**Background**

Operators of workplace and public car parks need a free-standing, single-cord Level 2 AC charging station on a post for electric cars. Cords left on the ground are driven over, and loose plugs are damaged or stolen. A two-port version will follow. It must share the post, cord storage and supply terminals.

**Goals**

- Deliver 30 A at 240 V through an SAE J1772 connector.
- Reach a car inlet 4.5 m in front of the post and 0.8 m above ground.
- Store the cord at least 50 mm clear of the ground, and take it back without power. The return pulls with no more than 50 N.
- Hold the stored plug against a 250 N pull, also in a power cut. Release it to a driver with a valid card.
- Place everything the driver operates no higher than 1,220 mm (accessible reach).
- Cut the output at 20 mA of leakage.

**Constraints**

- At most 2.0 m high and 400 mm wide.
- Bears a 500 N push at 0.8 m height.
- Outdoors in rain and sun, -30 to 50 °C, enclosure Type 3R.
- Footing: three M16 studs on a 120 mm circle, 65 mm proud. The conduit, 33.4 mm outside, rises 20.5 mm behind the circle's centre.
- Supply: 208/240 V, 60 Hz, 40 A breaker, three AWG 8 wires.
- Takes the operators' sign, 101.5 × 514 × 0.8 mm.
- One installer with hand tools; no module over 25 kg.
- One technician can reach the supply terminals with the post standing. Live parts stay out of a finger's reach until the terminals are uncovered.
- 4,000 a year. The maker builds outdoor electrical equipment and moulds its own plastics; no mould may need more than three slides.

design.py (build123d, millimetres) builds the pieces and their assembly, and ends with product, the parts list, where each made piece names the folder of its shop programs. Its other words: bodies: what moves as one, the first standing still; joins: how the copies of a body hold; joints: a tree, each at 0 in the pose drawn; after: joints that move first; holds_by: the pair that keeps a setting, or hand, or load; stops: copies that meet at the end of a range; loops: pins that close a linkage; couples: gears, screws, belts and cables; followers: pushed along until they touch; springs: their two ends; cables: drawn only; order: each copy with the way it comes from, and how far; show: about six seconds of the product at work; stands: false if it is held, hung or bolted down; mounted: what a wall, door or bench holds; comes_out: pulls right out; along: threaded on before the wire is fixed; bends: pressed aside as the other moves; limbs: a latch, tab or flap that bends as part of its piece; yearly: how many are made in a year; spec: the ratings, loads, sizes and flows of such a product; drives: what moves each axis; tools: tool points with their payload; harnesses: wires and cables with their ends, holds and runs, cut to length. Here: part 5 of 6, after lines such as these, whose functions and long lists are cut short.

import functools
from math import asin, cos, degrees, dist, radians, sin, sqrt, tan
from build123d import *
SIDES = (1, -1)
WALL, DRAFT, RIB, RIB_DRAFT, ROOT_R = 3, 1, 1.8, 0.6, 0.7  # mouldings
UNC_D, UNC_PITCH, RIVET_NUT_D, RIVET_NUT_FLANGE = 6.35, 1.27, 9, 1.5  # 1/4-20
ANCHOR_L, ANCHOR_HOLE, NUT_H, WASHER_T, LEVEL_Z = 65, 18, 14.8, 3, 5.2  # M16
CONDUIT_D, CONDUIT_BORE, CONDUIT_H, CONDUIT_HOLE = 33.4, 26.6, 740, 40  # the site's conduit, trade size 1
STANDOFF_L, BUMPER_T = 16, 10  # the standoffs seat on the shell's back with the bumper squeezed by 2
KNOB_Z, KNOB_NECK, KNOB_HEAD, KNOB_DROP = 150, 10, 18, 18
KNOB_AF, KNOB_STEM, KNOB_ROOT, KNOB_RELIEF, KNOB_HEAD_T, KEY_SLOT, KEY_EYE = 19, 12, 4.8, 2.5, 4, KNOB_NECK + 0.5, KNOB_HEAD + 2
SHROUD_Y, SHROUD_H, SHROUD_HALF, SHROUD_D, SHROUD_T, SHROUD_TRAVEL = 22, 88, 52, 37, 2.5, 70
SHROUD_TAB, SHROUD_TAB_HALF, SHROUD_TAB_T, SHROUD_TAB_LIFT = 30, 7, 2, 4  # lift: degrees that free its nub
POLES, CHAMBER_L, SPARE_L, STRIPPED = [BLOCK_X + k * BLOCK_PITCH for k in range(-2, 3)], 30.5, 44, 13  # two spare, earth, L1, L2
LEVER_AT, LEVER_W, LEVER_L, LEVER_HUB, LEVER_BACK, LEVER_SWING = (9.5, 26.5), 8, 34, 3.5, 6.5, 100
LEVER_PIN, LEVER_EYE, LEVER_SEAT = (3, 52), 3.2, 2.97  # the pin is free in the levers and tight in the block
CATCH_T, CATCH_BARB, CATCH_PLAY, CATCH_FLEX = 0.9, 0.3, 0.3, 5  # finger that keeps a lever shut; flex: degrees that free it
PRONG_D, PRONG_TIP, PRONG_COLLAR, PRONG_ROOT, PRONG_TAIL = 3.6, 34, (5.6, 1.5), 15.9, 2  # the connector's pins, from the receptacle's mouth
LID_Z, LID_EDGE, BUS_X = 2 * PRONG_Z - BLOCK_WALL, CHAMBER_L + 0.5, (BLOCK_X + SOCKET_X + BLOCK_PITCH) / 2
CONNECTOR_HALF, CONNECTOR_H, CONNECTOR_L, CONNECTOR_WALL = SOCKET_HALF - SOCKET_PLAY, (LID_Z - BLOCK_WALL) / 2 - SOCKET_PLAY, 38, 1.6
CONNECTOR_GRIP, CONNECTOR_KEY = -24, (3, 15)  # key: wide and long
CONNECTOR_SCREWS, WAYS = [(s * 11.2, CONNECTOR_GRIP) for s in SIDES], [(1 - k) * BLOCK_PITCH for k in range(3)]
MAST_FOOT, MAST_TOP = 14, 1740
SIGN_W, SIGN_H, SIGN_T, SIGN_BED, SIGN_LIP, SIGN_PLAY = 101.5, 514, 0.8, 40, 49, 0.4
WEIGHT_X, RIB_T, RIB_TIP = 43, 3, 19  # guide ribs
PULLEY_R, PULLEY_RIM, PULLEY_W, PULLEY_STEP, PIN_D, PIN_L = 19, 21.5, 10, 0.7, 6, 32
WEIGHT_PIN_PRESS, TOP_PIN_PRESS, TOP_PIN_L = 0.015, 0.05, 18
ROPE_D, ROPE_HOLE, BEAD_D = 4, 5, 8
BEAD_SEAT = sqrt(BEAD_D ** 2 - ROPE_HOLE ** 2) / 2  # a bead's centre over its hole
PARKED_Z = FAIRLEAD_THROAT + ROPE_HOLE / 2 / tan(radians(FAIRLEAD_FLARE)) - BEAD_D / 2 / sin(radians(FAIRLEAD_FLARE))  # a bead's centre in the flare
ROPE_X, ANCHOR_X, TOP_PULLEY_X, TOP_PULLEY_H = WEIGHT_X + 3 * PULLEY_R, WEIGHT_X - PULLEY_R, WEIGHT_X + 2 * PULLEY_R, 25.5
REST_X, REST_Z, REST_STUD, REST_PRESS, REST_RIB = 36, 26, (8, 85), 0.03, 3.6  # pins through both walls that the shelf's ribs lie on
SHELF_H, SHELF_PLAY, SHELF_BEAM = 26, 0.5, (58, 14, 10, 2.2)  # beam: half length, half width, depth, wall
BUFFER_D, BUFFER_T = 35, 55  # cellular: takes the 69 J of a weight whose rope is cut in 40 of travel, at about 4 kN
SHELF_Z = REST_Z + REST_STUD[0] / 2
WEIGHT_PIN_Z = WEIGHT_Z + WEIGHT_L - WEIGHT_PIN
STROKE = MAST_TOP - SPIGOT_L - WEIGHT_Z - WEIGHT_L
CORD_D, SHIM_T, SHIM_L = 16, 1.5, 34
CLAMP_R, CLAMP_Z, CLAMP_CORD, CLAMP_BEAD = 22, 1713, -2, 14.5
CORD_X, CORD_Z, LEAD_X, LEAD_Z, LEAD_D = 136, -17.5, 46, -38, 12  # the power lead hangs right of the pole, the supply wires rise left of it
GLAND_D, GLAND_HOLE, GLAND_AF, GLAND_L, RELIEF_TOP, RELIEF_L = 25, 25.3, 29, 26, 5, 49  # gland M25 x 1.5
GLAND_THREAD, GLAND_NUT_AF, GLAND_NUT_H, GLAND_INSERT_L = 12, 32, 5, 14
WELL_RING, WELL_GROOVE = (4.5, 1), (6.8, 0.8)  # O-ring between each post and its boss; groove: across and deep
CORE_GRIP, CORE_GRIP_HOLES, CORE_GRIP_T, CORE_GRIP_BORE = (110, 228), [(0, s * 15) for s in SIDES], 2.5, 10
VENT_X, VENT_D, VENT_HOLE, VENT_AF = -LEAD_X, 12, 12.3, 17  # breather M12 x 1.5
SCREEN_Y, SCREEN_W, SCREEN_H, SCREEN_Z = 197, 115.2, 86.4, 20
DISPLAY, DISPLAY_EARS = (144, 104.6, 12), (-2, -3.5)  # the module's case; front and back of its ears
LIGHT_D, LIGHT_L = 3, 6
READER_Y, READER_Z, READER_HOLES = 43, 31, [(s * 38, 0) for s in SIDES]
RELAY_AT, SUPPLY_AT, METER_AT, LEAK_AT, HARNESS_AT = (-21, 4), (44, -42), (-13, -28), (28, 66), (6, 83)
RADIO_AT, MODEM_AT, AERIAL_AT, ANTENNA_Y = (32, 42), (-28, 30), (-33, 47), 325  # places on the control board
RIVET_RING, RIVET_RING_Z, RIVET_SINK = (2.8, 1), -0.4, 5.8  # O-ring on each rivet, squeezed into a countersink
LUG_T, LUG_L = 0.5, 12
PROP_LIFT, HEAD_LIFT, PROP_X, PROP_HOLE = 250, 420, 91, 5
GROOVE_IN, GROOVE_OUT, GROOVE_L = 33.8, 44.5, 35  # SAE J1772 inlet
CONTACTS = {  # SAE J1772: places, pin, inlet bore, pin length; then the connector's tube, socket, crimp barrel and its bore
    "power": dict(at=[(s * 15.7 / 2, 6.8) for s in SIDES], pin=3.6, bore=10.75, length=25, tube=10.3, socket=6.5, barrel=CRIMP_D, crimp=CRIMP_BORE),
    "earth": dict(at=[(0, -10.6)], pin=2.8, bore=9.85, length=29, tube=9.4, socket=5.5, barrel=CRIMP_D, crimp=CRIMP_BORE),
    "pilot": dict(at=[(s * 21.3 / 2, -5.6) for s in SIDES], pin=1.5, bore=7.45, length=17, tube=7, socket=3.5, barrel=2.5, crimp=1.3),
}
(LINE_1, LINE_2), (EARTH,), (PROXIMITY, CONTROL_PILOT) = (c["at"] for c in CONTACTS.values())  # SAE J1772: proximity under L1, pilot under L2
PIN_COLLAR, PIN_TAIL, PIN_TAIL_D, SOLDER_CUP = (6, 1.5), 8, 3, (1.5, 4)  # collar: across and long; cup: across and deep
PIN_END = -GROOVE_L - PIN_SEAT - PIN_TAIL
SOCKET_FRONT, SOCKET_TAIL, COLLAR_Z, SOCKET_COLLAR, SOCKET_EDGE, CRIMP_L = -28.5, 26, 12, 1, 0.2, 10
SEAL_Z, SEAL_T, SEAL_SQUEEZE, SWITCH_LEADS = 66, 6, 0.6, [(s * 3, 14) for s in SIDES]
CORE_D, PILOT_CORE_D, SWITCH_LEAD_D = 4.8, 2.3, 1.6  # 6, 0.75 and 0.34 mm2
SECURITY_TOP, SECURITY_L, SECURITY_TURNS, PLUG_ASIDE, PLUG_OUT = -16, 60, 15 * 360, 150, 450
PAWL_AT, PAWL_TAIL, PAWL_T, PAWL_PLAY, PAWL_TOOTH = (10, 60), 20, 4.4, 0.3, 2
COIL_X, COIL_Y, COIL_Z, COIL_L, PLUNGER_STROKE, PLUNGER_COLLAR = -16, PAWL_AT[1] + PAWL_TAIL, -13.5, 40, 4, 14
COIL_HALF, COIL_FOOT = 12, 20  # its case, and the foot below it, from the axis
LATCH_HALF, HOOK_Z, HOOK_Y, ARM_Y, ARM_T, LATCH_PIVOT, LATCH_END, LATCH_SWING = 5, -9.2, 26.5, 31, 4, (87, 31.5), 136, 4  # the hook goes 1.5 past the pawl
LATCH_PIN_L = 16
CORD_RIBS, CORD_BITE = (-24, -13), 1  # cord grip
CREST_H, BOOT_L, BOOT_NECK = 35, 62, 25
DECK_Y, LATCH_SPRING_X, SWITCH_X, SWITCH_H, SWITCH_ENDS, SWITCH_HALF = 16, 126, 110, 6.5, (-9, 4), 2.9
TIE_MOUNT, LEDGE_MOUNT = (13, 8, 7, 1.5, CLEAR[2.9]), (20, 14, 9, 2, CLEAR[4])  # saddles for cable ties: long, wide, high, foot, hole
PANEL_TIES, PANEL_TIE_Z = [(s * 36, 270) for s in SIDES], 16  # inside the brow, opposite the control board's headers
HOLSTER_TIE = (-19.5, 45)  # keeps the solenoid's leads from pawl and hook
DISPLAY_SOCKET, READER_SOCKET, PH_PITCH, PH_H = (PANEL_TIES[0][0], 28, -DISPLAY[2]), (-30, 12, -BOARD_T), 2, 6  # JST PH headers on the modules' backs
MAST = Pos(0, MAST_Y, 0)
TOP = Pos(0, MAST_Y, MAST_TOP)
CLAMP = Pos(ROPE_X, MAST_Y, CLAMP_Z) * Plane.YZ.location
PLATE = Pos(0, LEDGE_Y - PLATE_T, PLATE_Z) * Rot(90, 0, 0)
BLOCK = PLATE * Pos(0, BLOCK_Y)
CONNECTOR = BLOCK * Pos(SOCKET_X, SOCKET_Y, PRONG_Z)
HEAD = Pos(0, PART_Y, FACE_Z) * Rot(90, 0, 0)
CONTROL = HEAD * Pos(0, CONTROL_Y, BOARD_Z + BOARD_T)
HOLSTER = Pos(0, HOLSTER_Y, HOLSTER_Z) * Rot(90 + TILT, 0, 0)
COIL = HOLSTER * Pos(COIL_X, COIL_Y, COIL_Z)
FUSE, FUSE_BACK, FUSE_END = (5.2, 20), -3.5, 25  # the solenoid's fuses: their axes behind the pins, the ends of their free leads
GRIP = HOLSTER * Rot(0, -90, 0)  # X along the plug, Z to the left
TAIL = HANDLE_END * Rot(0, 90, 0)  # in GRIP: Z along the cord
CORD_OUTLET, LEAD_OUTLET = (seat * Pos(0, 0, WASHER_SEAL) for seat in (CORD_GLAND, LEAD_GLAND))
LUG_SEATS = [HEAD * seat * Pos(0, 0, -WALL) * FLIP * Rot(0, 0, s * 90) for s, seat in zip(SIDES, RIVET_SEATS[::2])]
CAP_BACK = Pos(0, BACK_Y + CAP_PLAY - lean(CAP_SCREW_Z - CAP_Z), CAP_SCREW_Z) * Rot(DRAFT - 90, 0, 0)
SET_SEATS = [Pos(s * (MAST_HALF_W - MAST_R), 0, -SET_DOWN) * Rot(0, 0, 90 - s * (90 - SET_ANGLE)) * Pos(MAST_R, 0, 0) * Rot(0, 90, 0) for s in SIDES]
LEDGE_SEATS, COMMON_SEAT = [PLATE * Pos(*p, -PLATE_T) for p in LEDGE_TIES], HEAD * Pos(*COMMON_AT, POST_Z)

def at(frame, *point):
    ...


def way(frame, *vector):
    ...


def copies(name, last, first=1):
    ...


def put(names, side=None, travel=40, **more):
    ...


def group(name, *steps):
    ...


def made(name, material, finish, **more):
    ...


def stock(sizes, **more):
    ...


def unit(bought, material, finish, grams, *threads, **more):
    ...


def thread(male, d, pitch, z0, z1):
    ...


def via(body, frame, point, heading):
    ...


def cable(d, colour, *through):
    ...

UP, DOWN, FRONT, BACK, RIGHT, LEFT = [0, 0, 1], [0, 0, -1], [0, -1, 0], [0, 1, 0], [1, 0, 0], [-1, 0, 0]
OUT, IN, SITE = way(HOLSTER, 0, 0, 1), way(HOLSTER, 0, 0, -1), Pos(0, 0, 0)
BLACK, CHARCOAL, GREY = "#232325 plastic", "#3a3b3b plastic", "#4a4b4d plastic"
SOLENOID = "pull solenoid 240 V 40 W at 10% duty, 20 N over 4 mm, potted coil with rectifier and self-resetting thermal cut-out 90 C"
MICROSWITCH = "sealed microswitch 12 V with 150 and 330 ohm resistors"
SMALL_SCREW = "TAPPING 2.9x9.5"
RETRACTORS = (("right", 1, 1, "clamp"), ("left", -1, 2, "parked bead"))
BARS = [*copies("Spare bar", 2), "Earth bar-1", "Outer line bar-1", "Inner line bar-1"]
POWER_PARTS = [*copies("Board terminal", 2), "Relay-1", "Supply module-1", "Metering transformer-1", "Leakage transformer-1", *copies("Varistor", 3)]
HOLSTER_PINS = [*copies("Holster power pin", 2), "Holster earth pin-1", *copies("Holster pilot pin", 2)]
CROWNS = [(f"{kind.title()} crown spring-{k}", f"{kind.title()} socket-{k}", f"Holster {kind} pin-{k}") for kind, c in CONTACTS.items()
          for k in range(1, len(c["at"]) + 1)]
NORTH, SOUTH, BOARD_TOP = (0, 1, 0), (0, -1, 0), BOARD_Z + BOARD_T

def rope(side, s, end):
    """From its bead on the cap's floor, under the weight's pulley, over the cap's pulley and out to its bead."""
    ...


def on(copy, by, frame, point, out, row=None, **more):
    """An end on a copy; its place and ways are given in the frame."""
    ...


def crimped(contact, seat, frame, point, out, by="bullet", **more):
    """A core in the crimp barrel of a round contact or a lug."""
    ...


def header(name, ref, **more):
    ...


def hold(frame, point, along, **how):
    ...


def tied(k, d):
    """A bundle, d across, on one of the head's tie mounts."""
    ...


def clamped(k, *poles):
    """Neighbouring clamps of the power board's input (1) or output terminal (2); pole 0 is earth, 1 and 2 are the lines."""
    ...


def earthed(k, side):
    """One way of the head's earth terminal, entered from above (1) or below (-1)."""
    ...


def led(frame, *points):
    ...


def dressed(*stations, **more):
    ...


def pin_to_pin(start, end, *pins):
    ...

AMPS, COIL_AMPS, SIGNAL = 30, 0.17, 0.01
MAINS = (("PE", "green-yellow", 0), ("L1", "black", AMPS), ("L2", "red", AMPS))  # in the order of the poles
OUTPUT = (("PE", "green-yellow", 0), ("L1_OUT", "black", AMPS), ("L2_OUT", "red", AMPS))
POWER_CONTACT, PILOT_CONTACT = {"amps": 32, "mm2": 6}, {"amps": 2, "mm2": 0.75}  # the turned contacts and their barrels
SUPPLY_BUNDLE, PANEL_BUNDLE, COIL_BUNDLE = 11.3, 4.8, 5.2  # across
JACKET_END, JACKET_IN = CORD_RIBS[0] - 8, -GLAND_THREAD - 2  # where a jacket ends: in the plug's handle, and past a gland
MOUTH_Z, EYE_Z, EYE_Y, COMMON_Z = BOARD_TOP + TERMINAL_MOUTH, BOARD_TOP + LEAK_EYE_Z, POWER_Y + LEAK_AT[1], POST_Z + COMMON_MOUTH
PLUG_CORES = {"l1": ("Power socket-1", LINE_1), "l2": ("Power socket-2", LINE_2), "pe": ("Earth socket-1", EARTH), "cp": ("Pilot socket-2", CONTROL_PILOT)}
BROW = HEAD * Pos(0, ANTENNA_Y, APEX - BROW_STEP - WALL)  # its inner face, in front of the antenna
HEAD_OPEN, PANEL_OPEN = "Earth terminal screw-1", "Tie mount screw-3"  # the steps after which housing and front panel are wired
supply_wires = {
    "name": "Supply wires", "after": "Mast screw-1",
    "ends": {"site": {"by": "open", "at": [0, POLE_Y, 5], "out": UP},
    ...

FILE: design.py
# Its loop rolls beside the pole as the head is lifted. The tie on the ledge is a releasable one, and keeps the loop's pull off the connector
power_lead = {
    "name": "Power lead", "after": HEAD_OPEN,
    "ends": {**{net: crimped(f"Connector pin-{k}", "Connector body-1", CONNECTOR, (x, PRONG_TAIL, 0), SOUTH, after="Connector pin-1", **POWER_CONTACT)
                for k, ((net, colour, amps), x) in enumerate(zip(MAINS, WAYS), 1)},
             "low": hold(CONNECTOR, (0, CONNECTOR_GRIP + 2, 0), SOUTH, by="strip", on="Connector body-1"),
             "high": hold(LEAD_OUTLET, (0, 0, JACKET_IN), DOWN, by="strip", on="Cable gland-2"),
             "input": clamped(1, 1, 2), "earth": earthed(3, 1)},
    "holds": {"grip": hold(CONNECTOR, (0, CONNECTOR_WALL / 2 - CONNECTOR_L, 0), SOUTH, by="Connector cover-1"),
              "tie": hold(LEDGE_SEATS[0], (0, 0, LEDGE_MOUNT[2] + LEAD_D / 2), SOUTH, tie="Ledge mount-1", after="@head"),
              "gland": hold(LEAD_OUTLET, (0, 0, GLAND_L - GLAND_INSERT_L / 2), DOWN, by="Gland insert-1")},
    "runs": [*[[net, length, "low"] for (net, colour, amps), length in zip(MAINS, (26.2, 23, 25.6))],
             ["low", 15.2, "grip", 111, "tie", 850, *led(SITE, (54, 76, 720), (56, 76, 600), (58, 60, 552), (60, 18, 535), (62, -24, 552), (62, -38, 600),
                                                  (56, -15, 700), (50, 14, 810)), "gland", 33, "high"],
             ["high", 103, *led(HEAD, (25, 28, -40), (-10, 30, MOUTH_Z)), "input"],
             ["high", 112, *led(HEAD, (54, 28, -36), (70, 44, -27), (73, 60, -21), (58, 72, -20)), "earth"]],  # a loop, so that earth lets go last
    "cables": [{"kind": "3x6 flexible PUR cable 600 V", "d": LEAD_D, "from": "low", "to": "high",
                "cores": [[net, str(k), str(k), colour, amps] for k, (net, colour, amps) in enumerate(MAINS, 1)]}],
    "wires": [[net, *span, f"6 mm2 flex {colour}", amps] for k, ((net, colour, amps), clamp) in enumerate(zip(MAINS, ("earth.1", "input.1", "input.2")), 1)
              for span in ((f"{net}.1", f"low.{k}"), (f"high.{k}", clamp))],
}

# It is 5.5 m long from gland to handle, and hangs in two bights from the rope's clamp.
# Both lines pass through the leakage transformer, and earth passes outside it. The switch's return shares the crimp of the earth socket
charging_cord = {
    "name": "Charging cord", "after": HEAD_OPEN,
    "ends": {"output": clamped(2, 1, 2), "earth": earthed(1, 1), "pilot": header("Control", "J5", fitted_in_place=True),
             "head": hold(CORD_OUTLET, (0, 0, JACKET_IN), UP, by="strip", on="Cable gland-1"),
             "plug": hold(GRIP * TAIL, (0, 0, JACKET_END), DOWN, by="strip", on="Left handle shell-1"),
             **{name: crimped(socket, "Plug nose-1", HOLSTER, (*place, SOCKET_TAIL), UP, **(PILOT_CONTACT if "Pilot" in socket else POWER_CONTACT))
                for name, (socket, place) in {**PLUG_CORES, "pp": ("Pilot socket-1", PROXIMITY)}.items()},
             "switch": on("Proximity switch-1", "lead", GRIP, (SWITCH_X + SWITCH_ENDS[0], DECK_Y + 3, 0), LEFT, UP, pitch=2)},
    "holds": {"fan": hold(HEAD, (92, CORE_GRIP[1], CORD_Z), RIGHT), "earth tie": tied(1, CORE_D),
              "core grip": hold(HEAD, (*CORE_GRIP, CORD_Z), RIGHT, by="Core grip-1"),
              "gland": hold(CORD_OUTLET, (0, 0, GLAND_L / 2), UP, by="Cable gland-1"),
              "relief": hold(CORD_OUTLET, (0, 0, RELIEF_TOP + RELIEF_L - 3), UP, by="Cord relief-1"),
              "clamp": hold(CLAMP, (0, CLAMP_CORD, 0), LEFT, by="Clamp shim-1", after="@clamp"),
              "boot": hold(GRIP * TAIL, (0, 0, BOOT_L - 3), DOWN, by="Plug boot-1"),
              "handle": hold(GRIP * TAIL, (0, 0, CORD_RIBS[1]), DOWN, by="Right handle shell-1"),
              "nose": hold(HOLSTER, (0, -1, 112), DOWN, body="plug")},
    "runs": [dressed("output", 153, *led(HEAD, (-14, 208, -38), *[(LEAK_AT[0] - s * 10, EYE_Y, EYE_Z) for s in SIDES], (72, 224, -24)), "fan"),
             dressed("earth", 173, *led(HEAD, (29, 72, COMMON_Z), (16, 94, -19), (14, 122, -16), (34, 146, -16), (72, 152, CORD_Z)),  # a bow, so that earth lets go last
                     "earth tie", 58, at(HEAD, 75, 217, CORD_Z), "fan"),
             ["pilot", 70, *led(HEAD, (58, 254, -20), (74, 238, CORD_Z)), "fan"],
             ["fan", 18, "core grip", 48, "head", 27, "gland", 38, "relief",
              2830, *led(SITE, (138, 0, 1000), (141, 0, 330), (140, 30, 180), (138, 115, 125), (112, 205, 180), (96, 238, 330), (100, 239, 1640), (100, 222, 1694)), "clamp",
              2560, *led(SITE, (100, 110, 1694), (100, 93, 1640), (106, 118, 260), (120, 85, 140), (136, -5, 90), (138, -95, 120), (132, -142, 190), (64, -202, 400),
                         (4, -264, 680)), "boot", 72, "handle", 19, "plug"],
             {"via": ["plug", 83, "nose"], "cover": "sleeve"},
             *[["nose", 92 if name == "pe" else 88, *led(HOLSTER, (*place, SEAL_Z + SEAL_T + 3), (*place, SEAL_Z - 3)), name] for name, (socket, place) in PLUG_CORES.items()],
             *[["switch", 92, *led(HOLSTER, (*hole, SEAL_Z + SEAL_T + 3), (*hole, SEAL_Z - 3), (hole[0] / 2, 2, 48)), name] for hole, name in zip(SWITCH_LEADS, ("pp", "pe"))]],
    "cables": [{"kind": "3x6 + 1x0.75 flexible EV charging cable 600 V", "d": CORD_D, "from": "head", "to": "plug",
                "cores": [[net, str(k), str(k), colour, amps] for k, (net, colour, amps) in enumerate((*OUTPUT, ("PILOT", "blue 0.75 mm2", SIGNAL)), 1)]}],
    "wires": [*[[net, *span, f"6 mm2 flex {colour}", amps]
                for k, ((net, colour, amps), clamp, socket) in enumerate(zip(OUTPUT, ("earth.1", "output.1", "output.2"), ("pe.1", "l1.1", "l2.1")), 1)
                for span in ((clamp, f"head.{k}"), (f"plug.{k}", socket))],
              *[["PILOT", *span, "0.75 mm2 flex blue", SIGNAL] for span in (("pilot.1", "head.4"), ("plug.4", "cp.1"))],
              ["PROXIMITY", "switch.1", "pp.1", "AWG22 white", SIGNAL], ["PE", "switch.2", "pe.1", "AWG22 grey", SIGNAL]],
}

earth_link = {
    "name": "Earth link", "after": HEAD_OPEN,
    "ends": {"earth": earthed(0, -1), "input": clamped(1, 0)},
    "runs": [dressed("earth", 106, *led(HEAD, (8, 15, COMMON_Z), (-30, 20, -30), (-49, 35, -41)), "input")],
    "wires": [["PE", "earth.1", "input.1", "6 mm2 flex green-yellow", 0]],
}

# Each is crimped into its lug before that is riveted
spring_bonds = [{
    "name": f"{side} spring bond", "after": HEAD_OPEN,
    "ends": {"lug": crimped(f"Earth lug-{k}", f"Spring rivet-{2 * k - 1}", LUG_SEATS[k - 1], (0, LUG_L, 2), NORTH, "ring M3"), "earth": end},
    "runs": [dressed("lug", length, *led(HEAD, *points), "earth")],
    "wires": [["PE", "lug.1", "earth.1", "2.5 mm2 flex green-yellow", 0]],
} for side, k, end, length, points in (
    ("Right", 1, earthed(2, 1), 112, [(72, 123, 0), (59, 117, -4), (53, 102, -9), (42, 72, -17)]),
    ("Left", 2, clamped(2, 0), 149, [(-82, 123, 4), (-78, 146, 2), (-74, 168, -25), (-76, 210, -41), (-52, 210, MOUTH_Z)]))]

board_ribbon = {
    "name": "Board ribbon", "after": "Board screw-1",
    "ends": {"power": header("Power", "J3", exit=UP), "control": header("Control", "J1", exit=DOWN)},
    "runs": [["power", 30, "control"]],
    "cables": [{"kind": "ribbon 16-way", "from": "power", "to": "control", "amps": 0.75}],
}

# The panel's leads are tied to it, and are plugged into the control board while it is held off; their loops then lie over that board, away from the mains
display_lead = {
    "name": "Display lead", "after": PANEL_OPEN,
    "ends": {"control": header("Control", "J2"),
             "display": on("Display-1", "JST PH 10", HEAD * Pos(0, SCREEN_Y, SCREEN_Z - PH_H), DISPLAY_SOCKET, DOWN, RIGHT)},
    "holds": {"tie": tied(2, PANEL_BUNDLE)},
    "runs": [["display", 58, "tie"], {"via": ["tie", 170, *led(HEAD, (36, 305, 7), (36, 322, -10), (36, 305, -27), (36, 262, -27)), "control"], "cover": "grey braid"}],
    "wires": pin_to_pin("control", "display", *[("+12V", "yellow", 0.17)] * 2, *[("GND", "black", 0.17)] * 2, ("LCD_CS", "white", SIGNAL), ("LCD_SCK", "blue", SIGNAL),
                        ("LCD_MISO", "grey", SIGNAL), ("LCD_MOSI", "violet", SIGNAL), ("LCD_RESET", "brown", SIGNAL), ("LCD_IRQ", "orange", SIGNAL)),
}

panel_lead = {
    "name": "Key and reader lead", "after": PANEL_OPEN,
    "ends": {"key port": header("Control", "J4"), "reader port": header("Control", "J3"), "keys": header("Key", "J1"),
             "reader": on("Card reader-1", "JST PH 4", HEAD * Pos(0, READER_Y, READER_Z - PH_H), READER_SOCKET, DOWN, RIGHT)},
    "holds": {"tape": hold(HEAD, (PANEL_TIES[1][0], 160, SCREEN_Z - DISPLAY[2] - PANEL_BUNDLE / 2), NORTH, by="tape", on="Display-1"),
              "tie": tied(3, PANEL_BUNDLE), "fork": hold(HEAD, (-34, 275, -27), SOUTH)},
    "runs": [["keys", 70, at(HEAD, -40, 125, 6), "tape"], {"via": ["reader", 118, *led(HEAD, (-30, 72, 12), (-32, 125, 6)), "tape"], "cover": "grey braid"},
             {"via": ["tape", 112, "tie", 130, *led(HEAD, (-36, 305, 7), (-36, 322, -10), (-35, 305, -27)), "fork"], "cover": "grey braid"},
             ["fork", 40, "key port"], ["fork", 40, "reader port"]],
    "wires": [*pin_to_pin("key port", "keys", ("+3V3", "orange", 0.05), ("GND", "black", 0.05), ("SCL", "blue", SIGNAL), ("SDA", "white", SIGNAL), ("KEY_IRQ", "brown", SIGNAL)),
              *pin_to_pin("reader port", "reader", ("+5V", "red", 0.2), ("GND", "black", 0.2), ("READER_RX", "grey", SIGNAL), ("READER_TX", "violet", SIGNAL))],
}

antenna_lead = {
    "name": "Antenna lead", "after": PANEL_OPEN,
    "ends": {"modem": header("Control", "J6", exit=RIGHT), "antenna": on("Antenna-1", "lead", BROW, (0, 0, -1.2), SOUTH)},
    "holds": {"dab": hold(CONTROL * Pos(*AERIAL_AT), (24, 0, 1), RIGHT, by="glue", on="Control board-1"),
              "tape": hold(BROW, (0, -16, -0.8), SOUTH, by="tape", on="Front panel-1")},
    "runs": [["modem", 25, "dab", 170, *led(HEAD, (4, 336, -46), (13, 318, -39), (12, 285, -32), (6, 270, -12), (2, 282, 8), (0, 296, 24)), "tape", 16, "antenna"]],
    "cables": [{"kind": "coax 50 ohm", "d": 1.13, "from": "modem", "to": "antenna", "amps": SIGNAL}],
}

# The solenoid comes with its three leads; they are wrapped round the fuses' leads and the earth pin's tail, and soldered
solenoid_leads = {
    "name": "Solenoid leads", "after": "Solenoid fuse-1",
    "ends": {"coil": on("Solenoid case-1", "lead", HOLSTER, (HOLSTER_TIE[0] - 2, COIL_Y - COIL_HALF, COIL_Z), SOUTH, RIGHT, pitch=3),
             **{f"fuse {k}": on(f"Solenoid fuse-{k}", "solder", HOLSTER, (x, y + FUSE_END - 1, PIN_END + FUSE_BACK), UP) for k, (x, y) in enumerate((LINE_1, LINE_2), 1)},
             "pin": on("Holster earth pin-1", "solder", HOLSTER, (-PIN_TAIL_D / 2, EARTH[1], PIN_END + 3), (-0.9, -0.4, 0))},
    "holds": {"tie": tied(4, COIL_BUNDLE), "fork": hold(HOLSTER, (-17, 31, -27), (0.3, 0, -1))},
    "runs": [["coil", 23.5, "tie", 25, "fork"], dressed("fork", 38, at(HOLSTER, -2, 33, -38), "fuse 1"), ["fork", 28, "fuse 2"],
             dressed("fork", 72, *led(HOLSTER, (-18, 20, -43), (-20, 0, -46), (-15, -12, -46)), "pin")],
    "wires": [["PE", "coil.1", "pin.1", "AWG18 600 V green-yellow", 0], ["COIL_L2", "coil.2", "fuse 2.1", "AWG22 600 V red", COIL_AMPS],
              ["COIL_L1", "coil.3", "fuse 1.1", "AWG22 600 V black", COIL_AMPS]],
}
HARNESSES = [supply_wires, power_lead, charging_cord, earth_link, *spring_bonds, board_ribbon, display_lead, panel_lead, antenna_lead, solenoid_leads]

product = {
    "name": "Bollard AC charging station, single port",
    "yearly": 4000,
    "pieces": {  # the plastics that see the sun are UV-stabilised grades
        **made("Shell", "aluminium 6063-T6", "aluminium"),
        **made("Base plate", "mild steel S235", "zinc steel"),
        **made("Pole", "mild steel S235", "zinc steel"),
        **made("Pole bumper", "rubber EPDM", "black rubber"),
        **made("Pole bracket", "galvanised steel DX51D", "zinc steel"),
        **made("Head keeper", "galvanised steel DX51D", "zinc steel"),
        **made("Support knob", "stainless steel 303", "stainless steel", threads=[thread(True, UNC_D, UNC_PITCH, -KNOB_RELIEF, -KNOB_STEM)]),
        **made("Adapter cap", "ASA", BLACK),
        **made("Power plate", "galvanised steel DX51D", "zinc steel"),
        **made("Terminal block", "PBT-GF30 V0", "light grey plastic"),
        **made("Earth bar", "copper ETP", "tin"),
        **made("Outer line bar", "copper ETP", "tin"),
        **made("Inner line bar", "copper ETP", "tin"),
        **made("Spare bar", "copper ETP", "tin"),
        **made("Cage spring", "stainless spring steel 301", "stainless steel", flexible=True),
        **made("Helper spring", "stainless spring steel 301", "stainless steel", flexible=True),
        **made("Clamp lever", "PA6-GF30 V0", "white plastic"),
        **made("Terminal lid", "PBT-GF30 V0", "light grey plastic"),
        **made("Connector body", "PA6 V0", "blue plastic"),
        **made("Connector cover", "PA6 V0", "blue plastic"),
        **made("Contact clip", "phosphor bronze", "tin", flexible=True),
        **made("Connector pin", "copper", "tin"),  # this and the plug's sockets are tellurium copper C145, which turns and crimps
        **made("Terminal shroud", "PC-ABS V0", BLACK),
        **made("Mast", "aluminium 6063-T6", "aluminium"),
        **made("Sign", "ASA", "#fa5a0f plastic"),
        **made("Counterweight", "cast iron", "black paint"),
        **made("Pulley", "acetal (POM)", "white plastic"),
        **made("Weight shelf", "PA6-GF30", BLACK),
        **made("Mast cap base", "PA6-GF30", BLACK),
        **made("Rope fairlead", "stainless steel 303", "stainless steel"),
        **made("Mast cap", "PC", BLACK),
        **made("Clamp half", "PA6-GF30", BLACK),
        **made("Clamp shim", "rubber EPDM", "black rubber"),
        **made("Head housing", "PC-ABS V0", BLACK),
        **made("Core grip", "PA6-GF30 V0", "white plastic"),
        **made("Housing gasket", "foam", "red rubber"),
        **made("Front panel", "PC-ABS V0", CHARCOAL),
        **made("Display lens", "PC", "clear"),
        **made("Keypad", "silicone", CHARCOAL),
        **made("Power board", "FR4", "green plastic"),
        **made("Control board", "FR4", "green plastic"),
        **made("Key board", "FR4", "green plastic"),
        **made("Cord relief", "TPE", "black rubber"),
        **made("Side spring", "stainless spring steel 301", "stainless steel", flexible=True),
        **made("Head cap", "PC", BLACK),
        **made("Cap tab", "PC", BLACK),
        **made("Cap bracket", "galvanised steel DX51D", "zinc steel"),
        **made("Holster cover", "PC-ABS V0", BLACK),
        **made("Holster", "PBT-GF30 V0", "#161617 plastic"),
        **made("Holster power pin", "brass C360", "silver"),
        **made("Holster earth pin", "brass C360", "silver"),
        **made("Holster pilot pin", "brass C360", "silver"),
        **made("Lock pawl", "PA6-GF30", "white plastic"),
        **made("Lock spring", "stainless steel 304", "stainless steel"),
        **made("Lock cover", "PC-ABS V0", BLACK),
        **made("Plug nose", "PBT-GF30 V0", BLACK),
        **made("Power socket", "copper", "silver"),
        **made("Earth socket", "copper", "silver"),
        **made("Pilot socket", "copper", "silver"),
        **made("Socket retainer", "PBT-GF30 V0", BLACK),
        **made("Wire seal", "silicone", "red rubber"),
        **made("Left handle shell", "PC V0", GREY),
        **made("Right handle shell", "PC V0", GREY),
        **made("Plug latch", "PA6-GF30", CHARCOAL),
        **made("Latch spring", "stainless steel 304", "stainless steel"),
        **made("Plug boot", "TPE", "black rubber"),
        **stock({"Anchor bolt": f"ROD M16x{ANCHOR_L}", "Anchor nut": "ISO4032 M16", "Anchor washer": "ISO7089 M16", "Block nut": "CLINCH M4",
                 "Cap nut": "CLINCH M5", "Plate screw": "ISO7045 M4x8", "Block screw": "ISO7045 M4x30", "Earth stud": "STUD M5x25", "Earth nut": "ISO4032 M5",
                 "Connector screw": "TAPPING 2.9x19", "Display screw": SMALL_SCREW, "Panel screw": "TAPPING 2.9x8", "Board screw": SMALL_SCREW,
                 "Core grip screw": SMALL_SCREW, "Retainer screw": SMALL_SCREW, "Spring rivet": "RIVET 3x4", "Rivet washer": "ISO7089 M3",
                 "Security insert": "INSERT M5x8", "Pawl insert": "INSERT M3x5", "Keeper nut": "CLINCH M5", "Ledge mount screw": "ISO7045 M4x8",
                 "Earth terminal screw": "TAPPING 2.9x19"}),
        **stock({"Bracket screw": "ISO7380 M6x20", "Cap screw": "ISO7380 M5x8", "Mast set screw": "ISO4026 M5x6",
                 "Shelf stud": f"ISO2338 {REST_STUD[0]}x{REST_STUD[1]}",
                 "Housing screw": "TAPPING 4.2x13", "Cover screw": "TAPPING 4.2x13", "Mast cap screw": "TAPPING 3.5x13", "Holster screw": "TAPPING 3.5x13",
                 "Cap bracket screw": "TAPPING 3.5x9.5", "Clamp screw": SMALL_SCREW, "Handle screw": SMALL_SCREW, "Solenoid screw": SMALL_SCREW,
                 "Lock cover screw": SMALL_SCREW, "Weight pin": f"ISO2338 {PIN_D}x{PIN_L}", "Cap pin": f"ISO2338 {PIN_D}x{TOP_PIN_L}",
                 "Plunger pin": "ISO2338 3x12", "Latch pin": f"ISO2338 3x{LATCH_PIN_L}", "Plunger clip": "DIN6799 5", "Keeper screw": "ISO7380 M5x10",
                 "Tie mount screw": SMALL_SCREW},
                material="stainless steel 304", finish="stainless steel"),  # outside the sealed room
        **stock({"Rivet seal": f"ORING {RIVET_RING[0]}x{RIVET_RING[1]}", "Screw seal": f"ORING {WELL_RING[0]}x{WELL_RING[1]}"}, material="rubber EPDM"),
        "Gland seal": unit("sealing washer for a cable gland M25", "rubber EPDM", "black rubber", 0.3),
        "Breather seal": unit("sealing washer for a breather M12", "rubber EPDM", "black rubber", 0.2),
        "Bracket standoff": unit(f"self-clinching standoff M6 x {STANDOFF_L}", "mild steel S235", "zinc steel", 5, thread(False, 6, 1, STANDOFF_L, -1)),
        "Toothed washer": unit("serrated lock washer DIN 6798 A 6.4", "stainless steel 304", "stainless steel", 0.4),
        "Lever pin": unit(f"insulating pin {LEVER_PIN[0]} x {LEVER_PIN[1]}, ground glass-epoxy rod", "G10", "#c9d3a4 plastic", 0.7),
        "Weight buffer": unit(f"cellular polyurethane buffer {BUFFER_D} x {BUFFER_T}, 100 J", "rubber PU", "#d8c27a rubber", 28),
        "Solenoid fuse": unit("ceramic fuse 5 x 20 with axial leads, T 250 mA 250 V, breaking 1500 A", "copper", "white plastic", 1.5),
        "Rivet nut": unit("rivet nut 1/4-20", "mild steel S235", "zinc steel", 4, thread(False, UNC_D, UNC_PITCH, RIVET_NUT_FLANGE, -12)),
        "Mast screw": unit("button head screw 1/4-20 x 1 1/4", "stainless steel 304", "stainless steel", 9, thread(True, UNC_D, UNC_PITCH, 0, -31.75)),
        "Shroud screw": unit("shoulder screw M3, shoulder 4 x 2.8, with locking patch", "stainless steel 304", "stainless steel", 1, thread(True, 3, 0.5, 0, -4)),
        "Pawl pivot": unit("shoulder screw M3, shoulder 4 x 4.7, with locking patch", "stainless steel 304", "stainless steel", 1.3, thread(True, 3, 0.5, 0, -4)),
        "Security screw": unit(f"tamper-resistant set screw M5 x {SECURITY_L}, with locking patch", "stainless steel 304", "stainless steel", 8,
                               thread(True, 5, 0.8, 0, -SECURITY_L)),
        "Conduit": unit("rigid PVC conduit, trade size 1", "PVC", "grey plastic", 335),
        "Conduit bushing": unit("end bushing for PVC conduit, trade size 1", "PVC", "grey plastic", 14),
        "Wire grommet": unit("oval rubber grommet 34 x 13", "rubber EPDM", "black rubber", 2),
        "Earth spacer": unit("tinned brass spacer 10 x 5.3 x 8", "brass C360", "tin", 4),
        "Earth washer": unit("conical contact washer M5", "spring steel", "zinc steel", 0.5),
        "Earth lug": unit("ring terminal M3, 1.5 to 2.5 mm2", "copper", "tin", 0.5),
        "Earth terminal": unit("brass earth terminal bar 6.5 x 9, four screw clamps for 2.5 to 10 mm2, 63 A", "brass C360", "nickel", 21),
        "Tie mount": unit("screw-down saddle 13 x 8 for a cable tie of 2.5", "PA6 V0", "white plastic", 0.5),
        "Ledge mount": unit("screw-down saddle 20 x 14 for a cable tie of 4.8", "PA6 V0", BLACK, 2),
        "Gland insert": unit(f"reducing seal insert {CORD_D} to {LEAD_D} for a cable gland", "rubber EPDM", "black rubber", 1.4),
        "Breather": unit("membrane breather vent M12 x 1.5", "PA6 V0", BLACK, 2, thread(True, VENT_D, 1.5, 0, -GLAND_THREAD)),
        "Breather nut": unit("lock nut M12 x 1.5", "PA6 V0", BLACK, 1, thread(False, VENT_D, 1.5, 0, 5)),
        **{f"{kind.title()} crown spring": unit(f"crown contact spring for a pin of {c['pin']}", "beryllium copper", "silver", round(0.04 * c["pin"], 2),
                                                flexible=True) for kind, c in CONTACTS.items()},
        "Rope bead": unit(f"ball stop {BEAD_D}, swaged on the end of a rope of {ROPE_D}", "aluminium 5052-H32", "black paint", 0.6),
        "Display": unit("colour LCD display 5.7 in, 640 x 480, 12 V 4 W", "glass", "#a9aeb0 plastic", 230),
        "Card reader": unit("NFC card reader module 13.56 MHz, 5 V 1 W", "FR4", "blue plastic", 18),
        "Light pipe": unit(f"light pipe {LIGHT_D} x {LIGHT_L}", "PC", "clear", 0.05),
        "Antenna": unit("adhesive foil antenna 700 to 2700 MHz", "PET", BLACK, 2),
        "Board terminal": unit("board screw terminal, 3 poles at 12.7, 600 V 57 A", "PA6 V0", "green plastic", 24),
        "Relay": unit("two-pole power relay 277 V 40 A, coil 12 V 1.7 W", "PBT-GF30 V0", BLACK, 86),
        "Supply module": unit("encapsulated power supply module 240 V to 12 V 20 W", "PBT-GF30 V0", BLACK, 59),
        "Metering transformer": unit("metering current transformer 40 A with primary bar", "PBT-GF30 V0", "blue plastic", 28),
        "Leakage transformer": unit("residual current transformer 20 mA with test winding", "PBT-GF30 V0", "red plastic", 30),
        "Varistor": unit("varistor 20 mm 320 V with thermal disconnect", "ceramic ZnO varistor", "blue plastic", 9),
        "Radio module": unit("2.4 GHz radio module 3.3 V 0.5 W", "FR4", "tin", 3),
        "Cellular modem": unit("cellular modem module 3.8 V 2 W", "FR4", "tin", 5),
        "Cable gland": unit("cable gland M25 x 1.5", "PA6 V0", BLACK, 18, thread(True, GLAND_D, 1.5, 0, -GLAND_THREAD)),
        "Gland nut": unit(f"lock nut M25 x 1.5, {GLAND_NUT_AF} across flats", "PA6 V0", BLACK, 2, thread(False, GLAND_D, 1.5, 0, GLAND_NUT_H)),
        "Rubber plug": unit("rubber blanking plug for a hole of 7", "rubber EPDM", "black rubber", 0.2),
        "Pilot diode": unit("diode 1N4007, DO-41", "copper", BLACK, 0.3),
        "Solenoid case": unit(SOLENOID, "mild steel S235", "zinc steel", 120),
        "Solenoid plunger": unit(SOLENOID, "mild steel S235", "nickel", 11),
        "Proximity switch": unit(MICROSWITCH, "PBT-GF30 V0", BLACK, 1),
        "Proximity switch plunger": unit(MICROSWITCH, "acetal (POM)", "red plastic", 0.05),
    },
    "bodies": {
        "frame": ["Shell-1"],
        "shroud": ["Terminal shroud-1"],
        **{f"lever {k}": [f"Clamp lever-{k}"] for k, x in enumerate(POLES, 1)},
        **{f"{side} weight": [f"Counterweight-{k}", f"Weight pin-{k}"] for side, s, k, end in RETRACTORS},
        **{f"{side} weight pulley": [f"Pulley-{k}"] for side, s, k, end in RETRACTORS},
        **{f"{side} cap pulley": [f"Pulley-{k + 2}"] for side, s, k, end in RETRACTORS},
        "clamp": [*copies("Clamp half", 2), "Clamp shim-1", "Rope bead-1", *copies("Clamp screw", 4)],
        "parked bead": ["Rope bead-2"],
        "head": [copy for name, count in {
            "Head housing": 1, "Housing gasket": 1, "Front panel": 1, "Housing screw": 11, "Display lens": 1, "Display": 1, "Display screw": 4, "Keypad": 1,
            "Light pipe": 7, "Key board": 1, "Card reader": 1, "Panel screw": 10, "Antenna": 1, "Power board": 1, "Control board": 1, "Board screw": 8,
            "Board terminal": 2, "Relay": 1, "Supply module": 1, "Metering transformer": 1, "Leakage transformer": 1, "Varistor": 3, "Radio module": 1,
            "Cellular modem": 1, "Cable gland": 2, "Gland nut": 2, "Cord relief": 1, "Side spring": 2, "Spring rivet": 4, "Head cap": 1, "Cap tab": 2,
            "Cap bracket": 1, "Cap bracket screw": 2, "Cap nut": 2, "Cap screw": 2, "Holster cover": 1, "Cover screw": 4, "Holster": 1, "Holster screw": 4,
            "Holster power pin": 2, "Holster earth pin": 1, "Holster pilot pin": 2, "Security insert": 1, "Rubber plug": 1, "Pawl insert": 1, "Pawl pivot": 1,
            "Solenoid case": 1, "Solenoid screw": 2, "Lock spring": 1, "Pilot diode": 1, "Lock cover": 1, "Lock cover screw": 3, "Core grip": 1,
            "Core grip screw": 2, "Breather": 1, "Breather nut": 1, "Earth lug": 2, "Rivet washer": 2, "Rivet seal": 4, "Gland seal": 2, "Breather seal": 1,
            "Screw seal": 11, "Solenoid fuse": 2, "Gland insert": 1, "Earth terminal": 1, "Earth terminal screw": 2, "Tie mount": 4,
            "Tie mount screw": 4}.items() for copy in copies(name, count)],
        "security screw": ["Security screw-1"],
        "plunger": ["Solenoid plunger-1", "Plunger clip-1", "Plunger pin-1"],
        "pawl": ["Lock pawl-1"],
        "plug": ["Plug nose-1", *copies("Power socket", 2), "Earth socket-1", *copies("Pilot socket", 2), "Socket retainer-1", "Retainer screw-1",
                 "Wire seal-1", "Left handle shell-1", "Right handle shell-1", *copies("Handle screw", 4), "Latch pin-1", "Latch spring-1",
                 "Proximity switch-1", "Plug boot-1", *[crown for crown, socket, pin in CROWNS]],
        "latch": ["Plug latch-1"],
        "switch plunger": ["Proximity switch plunger-1"],
    },

    "joins": [
        ["Pole-1", "Base plate-1", "weld"],  # MIG fillet all round
        ["Conduit bushing-1", "Conduit-1", "glue"],
        *[[c, "Pole-1", "glue"] for c in copies("Pole bumper", 2)],
        *[[f"Bracket standoff-{k}", f"Pole bracket-{(k + 1) // 2}", "press"] for k in range(1, 5)],
        ["Rivet nut-1", "Shell-1", "crimp"],
        *[[c, "Power plate-1", "press"] for c in ("Earth stud-1", *copies("Block nut", 3))],
        *[[c, "Head keeper-1", "press"] for c in copies("Keeper nut", 2)],
        ["Lever pin-1", "Terminal block-1", "press"],
        *[[f"Cage spring-{k}", bar, "clamp"] for k, bar in enumerate(BARS, 1)],
        *[[half, "Terminal block-1", "snap"] for half in ("Connector body-1", "Connector cover-1")],
        *[[c, "Weight shelf-1", "glue"] for c in copies("Weight buffer", 2)],
        *[[c, "Mast-1", "press"] for c in copies("Shelf stud", 2)],
        *[["Weight shelf-1", c, "rests"] for c in copies("Shelf stud", 2)],
        *[[f"Weight pin-{k}", f"Counterweight-{k}", "press"] for k in (1, 2)],  # captive between the mast's guide ribs as well
        *[[c, "Mast cap base-1", "press"] for c in (*copies("Cap pin", 2), *copies("Rope fairlead", 2))],
        ["Display lens-1", "Front panel-1", "glue"],
        ["Antenna-1", "Front panel-1", "glue"],
        *[[c, "Front panel-1", "glue"] for c in copies("Light pipe", 7)],  # bonded, to keep rain out
        *[[c, "Power board-1", "solder"] for c in POWER_PARTS],
        *[[c, "Control board-1", "solder"] for c in ("Radio module-1", "Cellular modem-1")],
        *[["Pilot diode-1", pin, "solder"] for pin in ("Holster earth pin-1", "Holster pilot pin-2")],
        *[[f"Solenoid fuse-{k}", f"Holster power pin-{k}", "solder"] for k in (1, 2)],
        ["Plunger pin-1", "Solenoid plunger-1", "press"],
        ["Cord relief-1", "Cable gland-1", "press"],
        ["Gland insert-1", "Cable gland-2", "press"],
        ["Wire seal-1", "Plug nose-1", "press"],
        *[[crown, socket, "press"] for crown, socket, pin in CROWNS],
        *[[c, "Head cap-1", "weld"] for c in copies("Cap tab", 2)],  # ultrasonic
        *[[c, "Front panel-1", "snap"] for c in copies("Cap tab", 2)],
        *[[c, "Cap bracket-1", "press"] for c in copies("Cap nut", 2)],
        *[[c, "Holster-1", "press"] for c in (*HOLSTER_PINS, "Rubber plug-1")],
        *[[c, "Holster-1", "press"] for c in ("Security insert-1", "Pawl insert-1")],  # their knurls are melted in with a hot tip
    ],
    "joints": [
        *[joint for side, s, k, end in RETRACTORS for joint in (
            {"name": f"{side} rope", "type": "cord", "on": "frame", "moves": end, "at": at(TOP, s * ROPE_X, 0, TOP_PULLEY_H), "axis": DOWN,
             "range": [0, 2 * STROKE]},
            {"name": f"{side} weight", "type": "slide", "on": "frame", "moves": f"{side} weight", "at": at(MAST, s * WEIGHT_X, 0, WEIGHT_PIN_Z), "axis": UP,
             "range": [0, STROKE]},
            {"name": f"{side} weight pulley", "type": "hinge", "on": f"{side} weight", "moves": f"{side} weight pulley",
             "at": at(MAST, s * WEIGHT_X, 0, WEIGHT_PIN_Z), "axis": [0, -s, 0]},
            {"name": f"{side} cap pulley", "type": "hinge", "on": "frame", "moves": f"{side} cap pulley", "at": at(TOP, s * TOP_PULLEY_X, 0, TOP_PULLEY_H),
             "axis": [0, s, 0]})],
        # The head is lifted for service and propped with a key at PROP_LIFT; its connector is unplugged before it goes higher
        {"name": "head", "type": "slide", "on": "frame", "moves": "head", "at": at(HEAD, 0, 0, 0), "axis": UP, "range": [0, HEAD_LIFT], "comes_out": True,
         "after": {"security screw": SECURITY_TURNS}, "holds_by": "hand"},
        {"name": "shroud", "type": "slide", "on": "frame", "moves": "shroud", "at": at(PLATE, 0, SHROUD_Y + SHROUD_H, 1), "axis": UP, "range": [0, SHROUD_TRAVEL],
         "after": {"security screw": SECURITY_TURNS, "head": PROP_LIFT, "shroud tab": SHROUD_TAB_LIFT}, "holds_by": ["Terminal shroud-1", "Power plate-1"]},
        *[{"name": f"lever {k}", "type": "hinge", "on": "frame", "moves": f"lever {k}", "at": at(BLOCK, x, *LEVER_AT), "axis": RIGHT, "range": [0, LEVER_SWING],
           "after": {"security screw": SECURITY_TURNS, "head": PROP_LIFT, "shroud tab": SHROUD_TAB_LIFT, "shroud": SHROUD_TRAVEL, f"lever catch {k}": CATCH_FLEX},
           "holds_by": [f"Clamp lever-{k}", "Terminal lid-1"]} for k, x in enumerate(POLES, 1)],
        {"name": "security screw", "type": "screw", "on": "head", "moves": "security screw", "at": at(HOLSTER, 0, 0, -GROOVE_L - 5), "axis": OUT, "pitch": 0.8,
         "range": [0, SECURITY_TURNS], "after": {"solenoid": PLUNGER_STROKE, "plug": PLUG_ASIDE}},  # the rubber plug is picked out first
        {"name": "solenoid", "type": "slide", "on": "head", "moves": "plunger", "at": at(COIL, -8, 0, 0), "axis": LEFT, "range": [0, PLUNGER_STROKE]},
        {"name": "pawl", "type": "hinge", "on": "head", "moves": "pawl", "at": at(HOLSTER, *PAWL_AT, -WALL - PAWL_T / 2), "axis": OUT},
        {"name": "plug", "type": "slide", "on": "head", "moves": "plug", "at": at(HOLSTER, 0, 0, 0), "axis": OUT, "range": [0, PLUG_OUT], "comes_out": True,
         "after": {"solenoid": PLUNGER_STROKE}, "holds_by": "hand"},
        {"name": "thumb latch", "type": "hinge", "on": "plug", "moves": "latch", "at": at(GRIP, *LATCH_PIVOT, 0), "axis": RIGHT, "range": [0, LATCH_SWING],
         "after": {"solenoid": PLUNGER_STROKE, "plug": PLUG_OUT}},
        {"name": "proximity switch", "type": "slide", "on": "plug", "moves": "switch plunger", "at": at(GRIP, SWITCH_X, DECK_Y + SWITCH_H, 0),
         "axis": way(GRIP, 0, -1, 0), "range": [0, 2]},
    ],
    "limbs": [{"name": "shroud tab", "of": "Terminal shroud-1", "box": [[-8, SHROUD_Y + SHROUD_H + 0.5, -2], [8, SHROUD_Y + SHROUD_H + SHROUD_TAB + 1, 11]],
               "at": at(PLATE, 0, SHROUD_Y + SHROUD_H + 0.5, 1), "axis": RIGHT, "range": [0, SHROUD_TAB_LIFT]},
              # The lid's edge bends a lever's catch aside by its sloping barb, as the lever is lifted or shut
              *[{"name": f"lever catch {k}", "of": f"Clamp lever-{k}", "at": at(BLOCK, x, LID_EDGE - CATCH_PLAY - CATCH_T / 2, LEVER_AT[1] + LEVER_HUB - 0.1),
                 "box": [[LID_EDGE - LEVER_AT[0] - 2, -5, -LEVER_W], [LID_EDGE - LEVER_AT[0] + 1, LEVER_HUB - 0.1, LEVER_W]], "axis": LEFT,
                 "range": [0, CATCH_FLEX]} for k, x in enumerate(POLES, 1)]],
    "stops": [
        *[{"joint": f"{side} weight", "at": z, "between": [f"Counterweight-{k}", other]} for side, s, k, end in RETRACTORS
          for z, other in ((0, f"Weight buffer-{k}"), (STROKE, "Mast cap base-1"))],
        {"joint": "head", "at": 0, "between": ["Holster cover-1", "Shell-1"]},
        {"joint": "shroud", "at": 0, "between": ["Terminal shroud-1", "Shroud screw-3"]},
        {"joint": "shroud", "at": SHROUD_TRAVEL, "between": ["Terminal shroud-1", "Shroud screw-1"]},
        *[{"joint": f"lever {k}", "at": angle, "between": [f"Clamp lever-{k}", other]} for k, x in enumerate(POLES, 1)
          for angle, other in ((0, "Terminal lid-1"), (LEVER_SWING, "Terminal block-1"))],
        {"joint": "solenoid", "at": 0, "between": ["Lock pawl-1", "Holster-1"]},
        {"joint": "solenoid", "at": PLUNGER_STROKE, "between": ["Solenoid plunger-1", "Solenoid case-1"]},
        {"joint": "plug", "at": 0, "between": ["Plug nose-1", "Holster-1"]},
        {"joint": "thumb latch", "at": 0, "between": ["Plug latch-1", "Plug nose-1"]},
        {"joint": "thumb latch", "at": LATCH_SWING, "between": ["Plug latch-1", "Left handle shell-1"]},
    ],
    "loops": [{"between": ["pawl", "plunger"], "type": "slot", "at": at(HOLSTER, PAWL_AT[0], COIL_Y, -WALL - PAWL_T / 2), "axis": OUT,
               "along": way(HOLSTER, 0, 1, 0)}],
    "couples": [{"follows": f"{side} weight", "drive": f"{side} rope", "ratio": 0.5, "cable": True} for side, s, k, end in RETRACTORS],
    "followers": [{"joint": "proximity switch", "between": ["Proximity switch plunger-1", "Plug latch-1"], "toward": -1}],
    "bends": [[f"{leaf} spring-{k}", f"Clamp lever-{k}"] for k, x in enumerate(POLES, 1) for leaf in ("Cage", "Helper")],
    "drives": [{"joint": "solenoid", "by": ["Solenoid case-1", "Solenoid plunger-1"], "rated": 20, "peak": 30, "speed": 100, "brake": False}],
    "tools": [{"on": "Clamp half-1", "at": at(CLAMP, 0, CLAMP_CORD, 0), "payload_kg": 1.2}],  # the share of the cord that hangs on the rope
    "springs": [
        {"copy": "Lock spring-1", "from": ["head", at(COIL, 0, 0, 0)], "to": ["plunger", at(COIL, PLUNGER_COLLAR, 0, 0)]},
        {"copy": "Latch spring-1", "from": ["plug", at(GRIP, LATCH_SPRING_X, DECK_Y, 0)], "to": ["latch", at(GRIP, LATCH_SPRING_X, ARM_Y, 0)]},
    ],
    # Supply: 208/240 V 60 Hz 30 A from a 40 A two-pole breaker on site: conduit, cage clamps, bars, the connector's crimped pins, power lead, input terminal.
    # Earth: the stud under the earth bar bonds plate and shell; screws on toothed washers bond pole and mast; two leads bond the side springs.
    # Output: input terminal, metering transformer, two-pole relay, output terminal, leakage transformer, cord, plug sockets.
    # The car's earth is not switched and runs through no board foil: power lead and cord meet in the head's earth terminal, one core to a clamp.
    # 12 V 1.7 A: supply module, board ribbon, control board; from there display (12 V), card reader (5 V) and key board (3.3 V), by the panel's leads.
    # Relay coil, both transformers and the stuck-relay and earth monitors: control board, by the board ribbon. Pilot: control board, blue core of the cord.
    # Solenoid, 240 V 170 mA: switched by the relay, through cord, plug sockets, holster power pins and a fuse in each line; a third lead earths its frame.
    # Proximity switch: between the plug's proximity and earth sockets. The holster's pilot diode leaves only the negative half wave, unlike any car.
    "cables": [
        rope("right", 1, [via("clamp", CLAMP, (0, CLAMP_BEAD, 0), (0, -1, 0))]),
        rope("left", -1, [via("parked bead", TOP, (-ROPE_X, 0, PARKED_Z), DOWN)]),
        cable(ROPE_D, "white",  # retrieval rope
              via("frame", TOP, (0, 0, WALL + BEAD_SEAT), DOWN), via("frame", MAST, (0, 0, SHELF_Z + SHELF_H - WALL - BEAD_SEAT), DOWN)),
    ],
    "harnesses": HARNESSES,
    "order": [
        put([*copies("Anchor bolt", 3), "Conduit-1"]), put(copies("Anchor nut", 3), UP, 70), put(copies("Anchor washer", 3), UP, 60),
        group("pole", put("Base plate-1"), put("Pole-1", UP), put(copies("Pole bumper", 2), BACK)),
        put("@pole", UP, CONDUIT_H), put(copies("Anchor washer", 6, 4), UP), put(copies("Anchor nut", 6, 4), UP), put("Conduit bushing-1", UP),
        *[group(f"bracket {k}", put(f"Pole bracket-{k}"), put(copies("Bracket standoff", 2 * k, 2 * k - 1), FRONT, 20)) for k in (1, 2)],
        *[group(f"pole {k}", put(bar), put(f"Cage spring-{k}", DOWN, 30), put(f"Helper spring-{k}", LEFT, 10), *[put(f"Contact clip-{k - 2}", LEFT, 10)] * (k > 2))
          for k, bar in enumerate(BARS, 1)],
        group("terminal block", put("Terminal block-1"), *[put(f"@pole {k}", FRONT) for k, bar in enumerate(BARS, 1)], put("Terminal lid-1", FRONT),
              put(copies("Clamp lever", 5), FRONT), put("Lever pin-1", LEFT, 60)),
        group("power plate", put("Power plate-1"), put([*copies("Block nut", 3), "Earth stud-1"], BACK),
              put("Wire grommet-1", DOWN, 10), put("Earth washer-2", FRONT), put("Earth spacer-1", FRONT),
              put("@terminal block", FRONT), put(copies("Block screw", 3), FRONT), put("Earth washer-1", FRONT), put("Earth nut-1", FRONT),
              put("Terminal shroud-1", FRONT), put(copies("Shroud screw", 4), FRONT)),
        group("keeper", put("Head keeper-1"), put(copies("Keeper nut", 2), FRONT, 10)),
        group("body", put("Shell-1"), put("Rivet nut-1", BACK), put("Support knob-1", BACK),
              put("@bracket 1", DOWN, 300), put(copies("Toothed washer", 2), BACK), put(copies("Bracket screw", 2), BACK, 50),  # left 8 slack
              put("@bracket 2", UP, 600), put(copies("Toothed washer", 4, 3), BACK), put(copies("Bracket screw", 4, 3), BACK, 50),  # left 8 slack
              put("@power plate", FRONT, 170), put(copies("Plate screw", 4), FRONT), put(copies("Ledge mount", 2), FRONT), put(copies("Ledge mount screw", 2), FRONT),
              put("@keeper", path=[[0, 0, -30], [0, -180, 0]]), put(copies("Keeper screw", 2), BACK)),
        # The slack brackets pass pole and bumpers with 6 to spare; their screws are tightened from behind once the body stands
        put("@body", UP, CONDUIT_H + 20), put("Adapter cap-1", UP),
        *[group(f"{side} weight", put(f"Counterweight-{k}"), put(f"Pulley-{k}", UP), put(f"Weight pin-{k}", FRONT, 50)) for side, s, k, end in RETRACTORS],
        # The ropes are threaded through cap, weights and shelf, and their beads swaged on, with no knot, before these go into the mast
        group("mast cap", put("Mast cap base-1"), put(copies("Rope fairlead", 2), DOWN), put(copies("Pulley", 4, 3), UP), put(copies("Cap pin", 2), FRONT, 25),
              put("Rope bead-2", DOWN), put(copies("Rope bead", 5, 3), UP), put("Mast cap-1", UP, 60), put(copies("Mast cap screw", 4), DOWN, 50)),
        group("shelf", put("Weight shelf-1"), put(copies("Weight buffer", 2), UP)),
        group("mast", put("Mast-1"), put(copies("Shelf stud", 2), FRONT, 100),
              put("@shelf", UP, MAST_TOP), put("Rope bead-6", DOWN), put("@right weight", UP, MAST_TOP), put("@left weight", UP, MAST_TOP),
              put("Sign-1", UP, SIGN_H + 10), put("@mast cap", UP),
              *[put(f"Mast set screw-{k + 1}", way(seat, 0, 0, 1), 10) for k, seat in enumerate(SET_SEATS)]),
        put("@mast", path=[[0, 0, KNOB_DROP], [0, 40, 0]]), put(copies("Toothed washer", 8, 5), FRONT), put(copies("Mast screw", 4), FRONT),
        group("power board", put("Power board-1"), put(POWER_PARTS, FRONT)),
        group("control board", put("Control board-1"), put(["Radio module-1", "Cellular modem-1"], FRONT)),
        group("front panel", put("Front panel-1"), put("Display lens-1", BACK), put(copies("Light pipe", 7), FRONT), put("Antenna-1", BACK),
              put("Keypad-1", BACK, 50), put("Key board-1", BACK), put("Card reader-1", BACK), put(copies("Panel screw", 10), BACK),
              put("Display-1", BACK), put(copies("Display screw", 4), BACK), *[put(f"{name}-{k}", BACK) for k in (2, 3) for name in ("Tie mount", "Tie mount screw")]),
        group("solenoid", put(["Solenoid case-1", "Solenoid plunger-1"]), put("Lock spring-1", RIGHT), put("Plunger clip-1", IN, 15),
              put("Plunger pin-1", OUT, 15)),
        group("holster", put("Holster-1"), put(["Security insert-1", "Pawl insert-1"], IN), put(HOLSTER_PINS, IN),
              put("Lock pawl-1", IN, 50), put("Pawl pivot-1", IN), put("@solenoid", IN), put(copies("Solenoid screw", 2), IN),
              put("Tie mount-4", IN), put("Tie mount screw-4", IN), put(["Pilot diode-1", *copies("Solenoid fuse", 2)], IN),
              put("Lock cover-1", IN, 60), put(copies("Lock cover screw", 3), IN, 70)),
        group("lower front", put("Holster cover-1"), put("@holster", IN), put(copies("Holster screw", 4), BACK)),
        group("cap bracket", put("Cap bracket-1"), put(copies("Cap nut", 2), way(CAP_BACK, 0, 0, -1), 10)),
        group("head cap", put("Head cap-1"), put("Cap tab-1", LEFT, 20), put("Cap tab-2", RIGHT, 20)),
